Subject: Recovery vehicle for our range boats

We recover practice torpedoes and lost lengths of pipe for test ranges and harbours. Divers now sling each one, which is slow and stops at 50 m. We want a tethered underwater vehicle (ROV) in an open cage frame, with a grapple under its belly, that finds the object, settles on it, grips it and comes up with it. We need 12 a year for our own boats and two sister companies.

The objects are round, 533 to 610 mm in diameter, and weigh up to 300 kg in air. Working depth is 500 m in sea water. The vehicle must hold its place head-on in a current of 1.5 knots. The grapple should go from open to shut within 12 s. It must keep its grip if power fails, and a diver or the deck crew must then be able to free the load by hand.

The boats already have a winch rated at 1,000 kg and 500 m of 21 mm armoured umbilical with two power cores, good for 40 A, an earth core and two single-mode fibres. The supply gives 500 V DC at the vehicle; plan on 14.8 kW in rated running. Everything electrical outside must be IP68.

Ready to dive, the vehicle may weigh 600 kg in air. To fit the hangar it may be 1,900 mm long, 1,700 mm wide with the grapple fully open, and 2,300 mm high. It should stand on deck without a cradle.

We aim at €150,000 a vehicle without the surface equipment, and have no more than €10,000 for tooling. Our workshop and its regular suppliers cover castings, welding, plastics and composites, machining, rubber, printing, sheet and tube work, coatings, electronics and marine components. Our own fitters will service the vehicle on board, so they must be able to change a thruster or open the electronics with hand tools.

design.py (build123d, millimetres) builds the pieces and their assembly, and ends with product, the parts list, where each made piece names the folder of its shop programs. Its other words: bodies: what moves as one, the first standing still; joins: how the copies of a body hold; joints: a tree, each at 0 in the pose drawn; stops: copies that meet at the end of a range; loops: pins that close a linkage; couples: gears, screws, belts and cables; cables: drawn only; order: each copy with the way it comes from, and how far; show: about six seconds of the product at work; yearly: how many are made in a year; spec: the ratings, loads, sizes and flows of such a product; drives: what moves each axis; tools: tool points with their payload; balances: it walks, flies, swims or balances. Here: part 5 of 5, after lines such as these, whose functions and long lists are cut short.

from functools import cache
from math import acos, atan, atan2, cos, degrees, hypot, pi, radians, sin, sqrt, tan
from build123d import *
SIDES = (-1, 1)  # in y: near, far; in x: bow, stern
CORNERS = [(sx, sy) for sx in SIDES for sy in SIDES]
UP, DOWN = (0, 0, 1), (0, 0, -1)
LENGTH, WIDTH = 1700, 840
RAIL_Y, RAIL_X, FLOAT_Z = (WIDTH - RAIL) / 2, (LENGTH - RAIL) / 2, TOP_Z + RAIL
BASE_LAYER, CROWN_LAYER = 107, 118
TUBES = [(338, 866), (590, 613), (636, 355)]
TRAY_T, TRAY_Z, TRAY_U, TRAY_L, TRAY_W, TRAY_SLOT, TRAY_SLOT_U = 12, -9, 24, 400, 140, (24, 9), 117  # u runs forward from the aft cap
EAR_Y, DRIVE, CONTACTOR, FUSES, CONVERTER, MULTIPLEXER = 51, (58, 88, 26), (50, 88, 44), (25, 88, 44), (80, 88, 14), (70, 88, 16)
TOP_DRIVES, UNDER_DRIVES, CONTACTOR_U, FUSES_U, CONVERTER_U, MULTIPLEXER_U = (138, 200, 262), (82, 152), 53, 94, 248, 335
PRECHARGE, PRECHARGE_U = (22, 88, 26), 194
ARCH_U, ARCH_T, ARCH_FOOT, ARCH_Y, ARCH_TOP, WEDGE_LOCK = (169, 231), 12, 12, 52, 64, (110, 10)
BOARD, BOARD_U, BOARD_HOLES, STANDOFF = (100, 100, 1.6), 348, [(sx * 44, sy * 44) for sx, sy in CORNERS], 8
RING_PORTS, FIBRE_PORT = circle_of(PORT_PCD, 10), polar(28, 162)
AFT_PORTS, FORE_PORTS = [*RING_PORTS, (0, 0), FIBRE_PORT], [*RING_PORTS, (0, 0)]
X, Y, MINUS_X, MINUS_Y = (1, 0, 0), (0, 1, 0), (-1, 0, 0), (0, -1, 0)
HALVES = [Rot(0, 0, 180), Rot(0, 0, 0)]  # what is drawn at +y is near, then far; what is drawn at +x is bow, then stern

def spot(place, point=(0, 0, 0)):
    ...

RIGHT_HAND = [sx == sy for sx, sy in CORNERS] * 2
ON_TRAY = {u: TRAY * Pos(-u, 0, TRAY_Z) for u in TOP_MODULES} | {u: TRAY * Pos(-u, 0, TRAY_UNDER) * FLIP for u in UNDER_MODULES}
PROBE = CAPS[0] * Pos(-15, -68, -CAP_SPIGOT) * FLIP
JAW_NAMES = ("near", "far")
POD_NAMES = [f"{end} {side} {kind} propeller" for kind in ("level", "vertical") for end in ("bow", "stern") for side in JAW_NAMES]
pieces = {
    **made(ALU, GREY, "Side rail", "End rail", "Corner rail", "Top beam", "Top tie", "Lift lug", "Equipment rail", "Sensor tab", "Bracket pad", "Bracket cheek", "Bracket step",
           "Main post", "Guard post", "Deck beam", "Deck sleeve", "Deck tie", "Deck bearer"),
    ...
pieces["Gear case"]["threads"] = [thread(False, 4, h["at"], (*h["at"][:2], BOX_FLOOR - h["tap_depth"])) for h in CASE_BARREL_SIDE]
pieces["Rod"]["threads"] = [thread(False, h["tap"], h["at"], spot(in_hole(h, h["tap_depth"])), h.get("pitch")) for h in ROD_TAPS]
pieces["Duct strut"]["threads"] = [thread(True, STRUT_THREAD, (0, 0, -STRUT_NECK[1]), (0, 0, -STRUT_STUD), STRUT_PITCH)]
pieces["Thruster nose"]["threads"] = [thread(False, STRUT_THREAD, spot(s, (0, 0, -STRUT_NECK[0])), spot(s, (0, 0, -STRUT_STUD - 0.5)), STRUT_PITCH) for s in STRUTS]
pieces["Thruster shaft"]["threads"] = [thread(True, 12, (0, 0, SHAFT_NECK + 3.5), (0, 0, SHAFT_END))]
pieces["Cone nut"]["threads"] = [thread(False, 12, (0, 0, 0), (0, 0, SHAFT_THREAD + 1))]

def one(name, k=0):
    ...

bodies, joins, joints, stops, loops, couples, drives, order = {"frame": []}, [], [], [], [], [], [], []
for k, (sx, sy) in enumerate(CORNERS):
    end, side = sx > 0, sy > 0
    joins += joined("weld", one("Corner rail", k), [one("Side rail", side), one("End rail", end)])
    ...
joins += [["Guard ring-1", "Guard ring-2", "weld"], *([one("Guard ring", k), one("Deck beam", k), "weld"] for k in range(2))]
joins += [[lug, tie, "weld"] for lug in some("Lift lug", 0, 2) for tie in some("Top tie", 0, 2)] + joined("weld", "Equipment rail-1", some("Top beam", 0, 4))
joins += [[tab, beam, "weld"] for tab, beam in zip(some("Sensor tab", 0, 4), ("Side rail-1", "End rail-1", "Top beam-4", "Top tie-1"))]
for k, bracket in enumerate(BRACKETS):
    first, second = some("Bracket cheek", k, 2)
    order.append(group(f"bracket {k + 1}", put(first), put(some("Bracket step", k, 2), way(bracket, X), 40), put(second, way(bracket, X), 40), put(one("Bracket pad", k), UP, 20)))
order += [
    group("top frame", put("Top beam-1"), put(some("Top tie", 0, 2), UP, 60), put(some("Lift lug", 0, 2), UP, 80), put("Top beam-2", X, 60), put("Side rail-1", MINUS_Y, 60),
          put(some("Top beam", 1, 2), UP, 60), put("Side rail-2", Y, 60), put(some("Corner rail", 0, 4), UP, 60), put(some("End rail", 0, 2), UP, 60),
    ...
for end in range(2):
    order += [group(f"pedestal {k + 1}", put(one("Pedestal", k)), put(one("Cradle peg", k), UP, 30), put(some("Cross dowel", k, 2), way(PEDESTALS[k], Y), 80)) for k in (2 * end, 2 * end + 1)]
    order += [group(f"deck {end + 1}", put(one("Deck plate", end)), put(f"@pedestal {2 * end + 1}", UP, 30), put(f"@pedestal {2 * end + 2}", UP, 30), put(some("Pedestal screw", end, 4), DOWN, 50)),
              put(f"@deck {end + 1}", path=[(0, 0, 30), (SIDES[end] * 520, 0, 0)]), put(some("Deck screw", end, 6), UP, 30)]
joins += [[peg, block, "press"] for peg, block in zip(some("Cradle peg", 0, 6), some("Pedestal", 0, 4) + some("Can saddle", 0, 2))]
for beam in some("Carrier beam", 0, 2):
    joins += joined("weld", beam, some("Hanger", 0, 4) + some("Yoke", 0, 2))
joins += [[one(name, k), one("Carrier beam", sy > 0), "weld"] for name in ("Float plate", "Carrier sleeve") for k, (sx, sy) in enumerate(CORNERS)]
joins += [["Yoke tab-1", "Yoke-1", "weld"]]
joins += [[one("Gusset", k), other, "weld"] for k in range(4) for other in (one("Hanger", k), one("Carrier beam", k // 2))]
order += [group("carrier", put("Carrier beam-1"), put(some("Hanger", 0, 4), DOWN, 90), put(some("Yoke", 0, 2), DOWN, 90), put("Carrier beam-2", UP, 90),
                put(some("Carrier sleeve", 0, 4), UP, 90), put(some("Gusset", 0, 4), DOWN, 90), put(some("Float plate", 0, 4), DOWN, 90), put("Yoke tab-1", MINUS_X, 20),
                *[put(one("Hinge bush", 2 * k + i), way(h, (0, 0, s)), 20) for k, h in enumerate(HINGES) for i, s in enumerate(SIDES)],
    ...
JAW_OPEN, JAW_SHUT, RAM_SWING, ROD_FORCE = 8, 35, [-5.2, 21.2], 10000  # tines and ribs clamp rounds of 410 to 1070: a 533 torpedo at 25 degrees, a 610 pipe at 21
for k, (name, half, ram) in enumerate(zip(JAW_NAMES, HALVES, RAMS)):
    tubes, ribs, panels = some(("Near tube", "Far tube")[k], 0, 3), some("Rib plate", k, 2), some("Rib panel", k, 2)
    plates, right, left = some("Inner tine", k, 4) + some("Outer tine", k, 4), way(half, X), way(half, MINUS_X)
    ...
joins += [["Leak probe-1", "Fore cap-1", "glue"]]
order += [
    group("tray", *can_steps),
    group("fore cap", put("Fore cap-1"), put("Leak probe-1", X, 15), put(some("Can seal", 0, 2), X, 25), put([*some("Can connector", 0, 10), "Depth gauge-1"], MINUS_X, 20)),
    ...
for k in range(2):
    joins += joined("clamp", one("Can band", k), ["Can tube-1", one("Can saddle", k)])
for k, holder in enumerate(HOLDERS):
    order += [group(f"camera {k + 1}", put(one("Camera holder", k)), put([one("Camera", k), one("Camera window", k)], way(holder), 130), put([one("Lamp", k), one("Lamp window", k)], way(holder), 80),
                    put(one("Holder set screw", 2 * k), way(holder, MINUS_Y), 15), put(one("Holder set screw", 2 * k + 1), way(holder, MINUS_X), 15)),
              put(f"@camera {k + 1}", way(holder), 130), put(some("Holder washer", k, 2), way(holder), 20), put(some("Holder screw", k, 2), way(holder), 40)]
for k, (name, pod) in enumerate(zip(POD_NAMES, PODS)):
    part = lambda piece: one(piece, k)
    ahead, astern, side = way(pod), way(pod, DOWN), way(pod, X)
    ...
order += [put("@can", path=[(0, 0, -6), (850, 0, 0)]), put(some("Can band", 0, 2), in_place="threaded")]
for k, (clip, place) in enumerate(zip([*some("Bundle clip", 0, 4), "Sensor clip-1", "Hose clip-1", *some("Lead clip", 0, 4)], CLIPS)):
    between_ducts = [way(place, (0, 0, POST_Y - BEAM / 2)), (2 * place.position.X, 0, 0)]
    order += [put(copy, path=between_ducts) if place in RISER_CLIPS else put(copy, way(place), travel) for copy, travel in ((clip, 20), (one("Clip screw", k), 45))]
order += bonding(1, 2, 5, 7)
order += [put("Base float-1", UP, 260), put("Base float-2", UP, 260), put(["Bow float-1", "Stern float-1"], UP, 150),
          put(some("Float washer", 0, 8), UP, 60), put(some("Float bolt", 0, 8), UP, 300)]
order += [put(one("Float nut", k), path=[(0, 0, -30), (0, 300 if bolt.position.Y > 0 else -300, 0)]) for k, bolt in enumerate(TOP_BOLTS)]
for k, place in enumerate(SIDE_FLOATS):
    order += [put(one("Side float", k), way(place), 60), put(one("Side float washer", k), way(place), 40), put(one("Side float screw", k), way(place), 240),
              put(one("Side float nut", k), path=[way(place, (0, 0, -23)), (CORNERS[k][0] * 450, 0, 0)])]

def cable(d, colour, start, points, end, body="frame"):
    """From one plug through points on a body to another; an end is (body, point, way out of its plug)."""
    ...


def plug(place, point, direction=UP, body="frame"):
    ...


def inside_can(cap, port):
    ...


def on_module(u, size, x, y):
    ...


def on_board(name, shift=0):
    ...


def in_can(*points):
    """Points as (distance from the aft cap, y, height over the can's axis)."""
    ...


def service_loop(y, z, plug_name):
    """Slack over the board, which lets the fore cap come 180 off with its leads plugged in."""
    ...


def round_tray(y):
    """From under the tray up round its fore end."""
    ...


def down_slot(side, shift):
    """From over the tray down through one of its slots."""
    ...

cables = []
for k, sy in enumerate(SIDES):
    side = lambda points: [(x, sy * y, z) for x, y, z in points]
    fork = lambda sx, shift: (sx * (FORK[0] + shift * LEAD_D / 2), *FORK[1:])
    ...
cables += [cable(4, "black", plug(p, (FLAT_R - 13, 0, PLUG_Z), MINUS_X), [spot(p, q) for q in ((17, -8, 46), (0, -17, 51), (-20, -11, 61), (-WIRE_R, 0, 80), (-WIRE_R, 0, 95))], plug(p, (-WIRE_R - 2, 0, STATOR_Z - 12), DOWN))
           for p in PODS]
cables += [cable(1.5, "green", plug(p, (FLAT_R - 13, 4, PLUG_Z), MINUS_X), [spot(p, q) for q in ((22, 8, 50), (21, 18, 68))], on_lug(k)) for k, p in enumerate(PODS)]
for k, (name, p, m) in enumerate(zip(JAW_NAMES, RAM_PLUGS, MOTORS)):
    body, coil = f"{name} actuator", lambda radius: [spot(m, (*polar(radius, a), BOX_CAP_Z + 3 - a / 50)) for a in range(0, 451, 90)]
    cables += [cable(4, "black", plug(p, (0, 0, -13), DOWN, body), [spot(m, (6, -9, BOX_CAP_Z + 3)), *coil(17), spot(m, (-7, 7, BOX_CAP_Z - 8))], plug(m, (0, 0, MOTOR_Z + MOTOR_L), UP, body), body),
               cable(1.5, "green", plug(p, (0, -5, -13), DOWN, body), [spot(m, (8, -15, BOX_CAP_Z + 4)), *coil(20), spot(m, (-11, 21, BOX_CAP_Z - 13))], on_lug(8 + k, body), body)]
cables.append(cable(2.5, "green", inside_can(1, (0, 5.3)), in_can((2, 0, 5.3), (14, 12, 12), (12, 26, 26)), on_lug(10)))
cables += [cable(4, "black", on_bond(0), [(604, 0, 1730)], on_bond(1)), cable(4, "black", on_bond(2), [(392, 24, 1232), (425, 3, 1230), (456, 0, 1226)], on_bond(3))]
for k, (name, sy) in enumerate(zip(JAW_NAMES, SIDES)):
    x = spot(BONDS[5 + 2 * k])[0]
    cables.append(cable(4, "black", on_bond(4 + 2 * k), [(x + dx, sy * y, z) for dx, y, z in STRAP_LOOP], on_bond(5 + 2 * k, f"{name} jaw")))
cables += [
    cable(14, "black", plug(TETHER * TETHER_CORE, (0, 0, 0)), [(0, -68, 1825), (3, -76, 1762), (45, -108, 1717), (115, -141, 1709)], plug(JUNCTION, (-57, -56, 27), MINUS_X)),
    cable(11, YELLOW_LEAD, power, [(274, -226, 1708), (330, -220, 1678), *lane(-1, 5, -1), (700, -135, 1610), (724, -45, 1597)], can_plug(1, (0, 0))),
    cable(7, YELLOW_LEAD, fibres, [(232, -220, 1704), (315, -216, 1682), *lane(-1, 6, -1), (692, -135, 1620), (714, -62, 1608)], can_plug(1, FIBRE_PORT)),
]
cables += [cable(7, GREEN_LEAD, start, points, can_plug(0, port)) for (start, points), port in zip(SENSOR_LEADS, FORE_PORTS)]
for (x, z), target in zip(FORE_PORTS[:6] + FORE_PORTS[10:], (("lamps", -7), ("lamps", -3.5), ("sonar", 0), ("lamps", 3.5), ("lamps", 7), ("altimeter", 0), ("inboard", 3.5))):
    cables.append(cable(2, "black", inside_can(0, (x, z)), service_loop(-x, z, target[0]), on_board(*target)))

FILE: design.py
for (x, z), pole in zip(FORE_PORTS[6:10], (-7, -3.5, 3.5, 7)):  # a camera's supply comes from the board; its video pair's slack lies under the multiplexer
    cables.append(cable(2, "black", inside_can(0, (x, z)), in_can((TRAY_L + 11, -x, z), (TRAY_L + 5, -x, z + 7)) + service_loop(-0.8 * x, 4, "cameras"), on_board("cameras", pole)))
    loop = [(u, -0.6 * x, height) for u, height in ((370, -60), (312, -62), (298, -54), (312, -45), (380, -45), (392, -37))]
    cables.append(cable(2, "black", inside_can(0, (x, z)), in_can((TRAY_L + 4, -x, z), *loop), plug(ON_TRAY[MULTIPLEXER_U], (-MULTIPLEXER[0] / 2, 0.6 * x, 8), MINUS_X)))
fuse_front = lambda y: plug(ON_TRAY[FUSES_U], (-FUSES[0] / 2, y, 39), MINUS_X)
fuse_side = lambda side, z: plug(ON_TRAY[FUSES_U], (0, side * FUSES[1] / 2, z), (0, side, 0))
cables += [
    cable(7, "red", inside_can(1, (0, 0)), [], plug(ON_TRAY[CONTACTOR_U], (CONTACTOR[0] / 2, 0, -TRAY_Z), X)),
    *[cable(d, "red", on_module(CONTACTOR_U, CONTACTOR, 0, y), in_can(((CONTACTOR_U + FUSES_U) / 2, y, 56)), on_module(FUSES_U, FUSES, 0, y)) for d, y in ((7, 0), (5, 9))],
    *[cable(5, "red", fuse_front(7 * i - 7), in_can((u - 10, 7 * i - 7, 32)), on_module(u, DRIVE, -8, 7 * i - 7)) for i, u in enumerate(TOP_DRIVES)],
    *[cable(5, "red", fuse_side(s, 28), [*in_can((101, s * 57, 17)), *down_slot(s, -3), *in_can((TRAY_SLOT_U, s * 36, -57), (u - s * 18, s * 21, -62))], on_module(u, DRIVE, s * 6, -s * 19))
      for s, u in zip(SIDES, UNDER_DRIVES)],
    cable(4, "red", fuse_side(1, 38), [*in_can((106, 57, 26)), *down_slot(1, 4), *in_can((140, 40, -54), (CONVERTER_U - 36, 34, -53))], on_module(CONVERTER_U, CONVERTER, 20, -30)),
    cable(2, "yellow", inside_can(1, FIBRE_PORT), in_can((2, *FIBRE_PORT), (15, -30, -10), (22, -36, -38), (48, -38, -53), (200, -38, -54), (MULTIPLEXER_U - 38, -35, -53)),
          on_module(MULTIPLEXER_U, MULTIPLEXER, 20, 35)),
    cable(3, "red", on_module(CONVERTER_U, CONVERTER, -25, 0), in_can((CONVERTER_U + 46, 0, -52)), on_module(MULTIPLEXER_U, MULTIPLEXER, 20, 0)),
    cable(4, "red", on_module(CONVERTER_U, CONVERTER, -25, 19), [*in_can((CONVERTER_U + 45, -19, -52)), *round_tray(-19), *in_can((BOARD_U - 12, -36, 26))], on_board("supply")),
    cable(2, "blue", on_module(MULTIPLEXER_U, MULTIPLEXER, -22, 35), [*in_can((MULTIPLEXER_U + 36, -35, -48)), *round_tray(-35), *in_can((BOARD_U + 8, -37, 25))], on_board("uplink")),
    cable(2, "black", on_board("contactor"), in_can((BOARD_U + 16, -34, 32), (ARCH_U[1], -25, 42), (ARCH_U[0], -25, 43), (CONTACTOR_U + 30, -26, 48)), on_module(CONTACTOR_U, CONTACTOR, -15, -26)),
    cable(4, "red", plug(ON_TRAY[CONTACTOR_U], (-15, CONTACTOR[1] / 2, 26), Y), [*in_can((84, 57, 17)), *down_slot(1, -8.5), *in_can((126, 31, -60), (PRECHARGE_U - 18, 17, -63))],
          on_module(PRECHARGE_U, PRECHARGE, 0, -16)),
    cable(2, "black", on_board("precharge"), [*round_tray(27)[::-1], *in_can((MULTIPLEXER_U, 27, -41), (CONVERTER_U, 16, -48), (PRECHARGE_U + 14, 2, -58))], on_module(PRECHARGE_U, PRECHARGE, 0, 0)),
    cable(2, "black", on_board("brakes"), [*in_can((BOARD_U - 12, 36, 24)), *round_tray(35)[::-1], *in_can((MULTIPLEXER_U, 42, -46), (CONVERTER_U, 44, -46), (UNDER_DRIVES[1] + 40, 32, -58))],
          on_module(UNDER_DRIVES[1], DRIVE, -20, -28)),
    cable(2, "black", plug(PROBE, (0, -3, 4), MINUS_Y), in_can((TRAY_L + 5, 28, -30)) + service_loop(28, 4, "inboard"), on_board("inboard", -3.5)),
    # the drives' RS-485
    cable(2, "blue", on_board("drives"), in_can((BOARD_U, -32, 24), (TOP_DRIVES[2] + 35, -28, 28)), on_module(TOP_DRIVES[2], DRIVE, -20, -28)),
    *[cable(2, "blue", on_module(a, DRIVE, 20, -30), in_can(((a + b) / 2, y, z)), on_module(b, DRIVE, -20, -22))
      for a, b, y, z in ((*TOP_DRIVES[:0:-1], -26, 28), (*TOP_DRIVES[1::-1], -26, 28), (*UNDER_DRIVES[::-1], 26, -58))],
    cable(2, "blue", on_module(TOP_DRIVES[0], DRIVE, 20, -30), [*in_can((TRAY_SLOT_U + 2, -42, 28)), *down_slot(-1, 4), *in_can((TRAY_SLOT_U - 3, -40, -57))], on_module(UNDER_DRIVES[0], DRIVE, -20, 34)),
]


def fly(forward, down, rod):
    turns = [sx * forward for sx, _ in CORNERS] + [down] * len(CORNERS)
    spins = {name: 360 * n * (-1 if right else 1) for name, n, right in zip(POD_NAMES, turns, RIGHT_HAND)}
    return spins | {f"{name} rod": rod for name in JAW_NAMES}


product = {
    "name": "Salvage ROV with belly grapple",
    "yearly": 12,
    "pieces": pieces, "bodies": bodies, "joins": joins, "joints": joints, "stops": stops, "loops": loops, "couples": couples, "drives": drives, "cables": cables, "order": order,
    "balances": True,  # it swims; on deck it stands on its open jaws only
    # The thrusters place the vehicle; the ship's winch hauls it up with its load by the armoured umbilical
    "tools": [{"on": one(tube, 2), "at": spot(half, (0, *TUBES[2])), "payload_kg": 150} for tube, half in zip(("Near tube", "Far tube"), HALVES)],
    "show": [{"move": fly(3, 1, -30), "seconds": 1.5}, {"move": fly(4, 4, 112), "seconds": 2.5}, {"move": fly(5, 0, 112), "seconds": 1.5, "steady": True}, {"move": fly(7, -2, 0), "seconds": 2}],
    "spec": {"grams": 500000, "size": [LENGTH, None, FLOAT_Z + BASE_LAYER + CROWN_LAYER], "volts": 500, "watts": 14800, "ip": 68,
             "loads": [{"joint": f"{name} rod", "newtons": ROD_FORCE} for name in JAW_NAMES] + [{"on": "Lift lug-1", "newtons": 7500, "way": UP}, {"on": "Tether termination-1", "newtons": 10000, "way": UP}]},
}
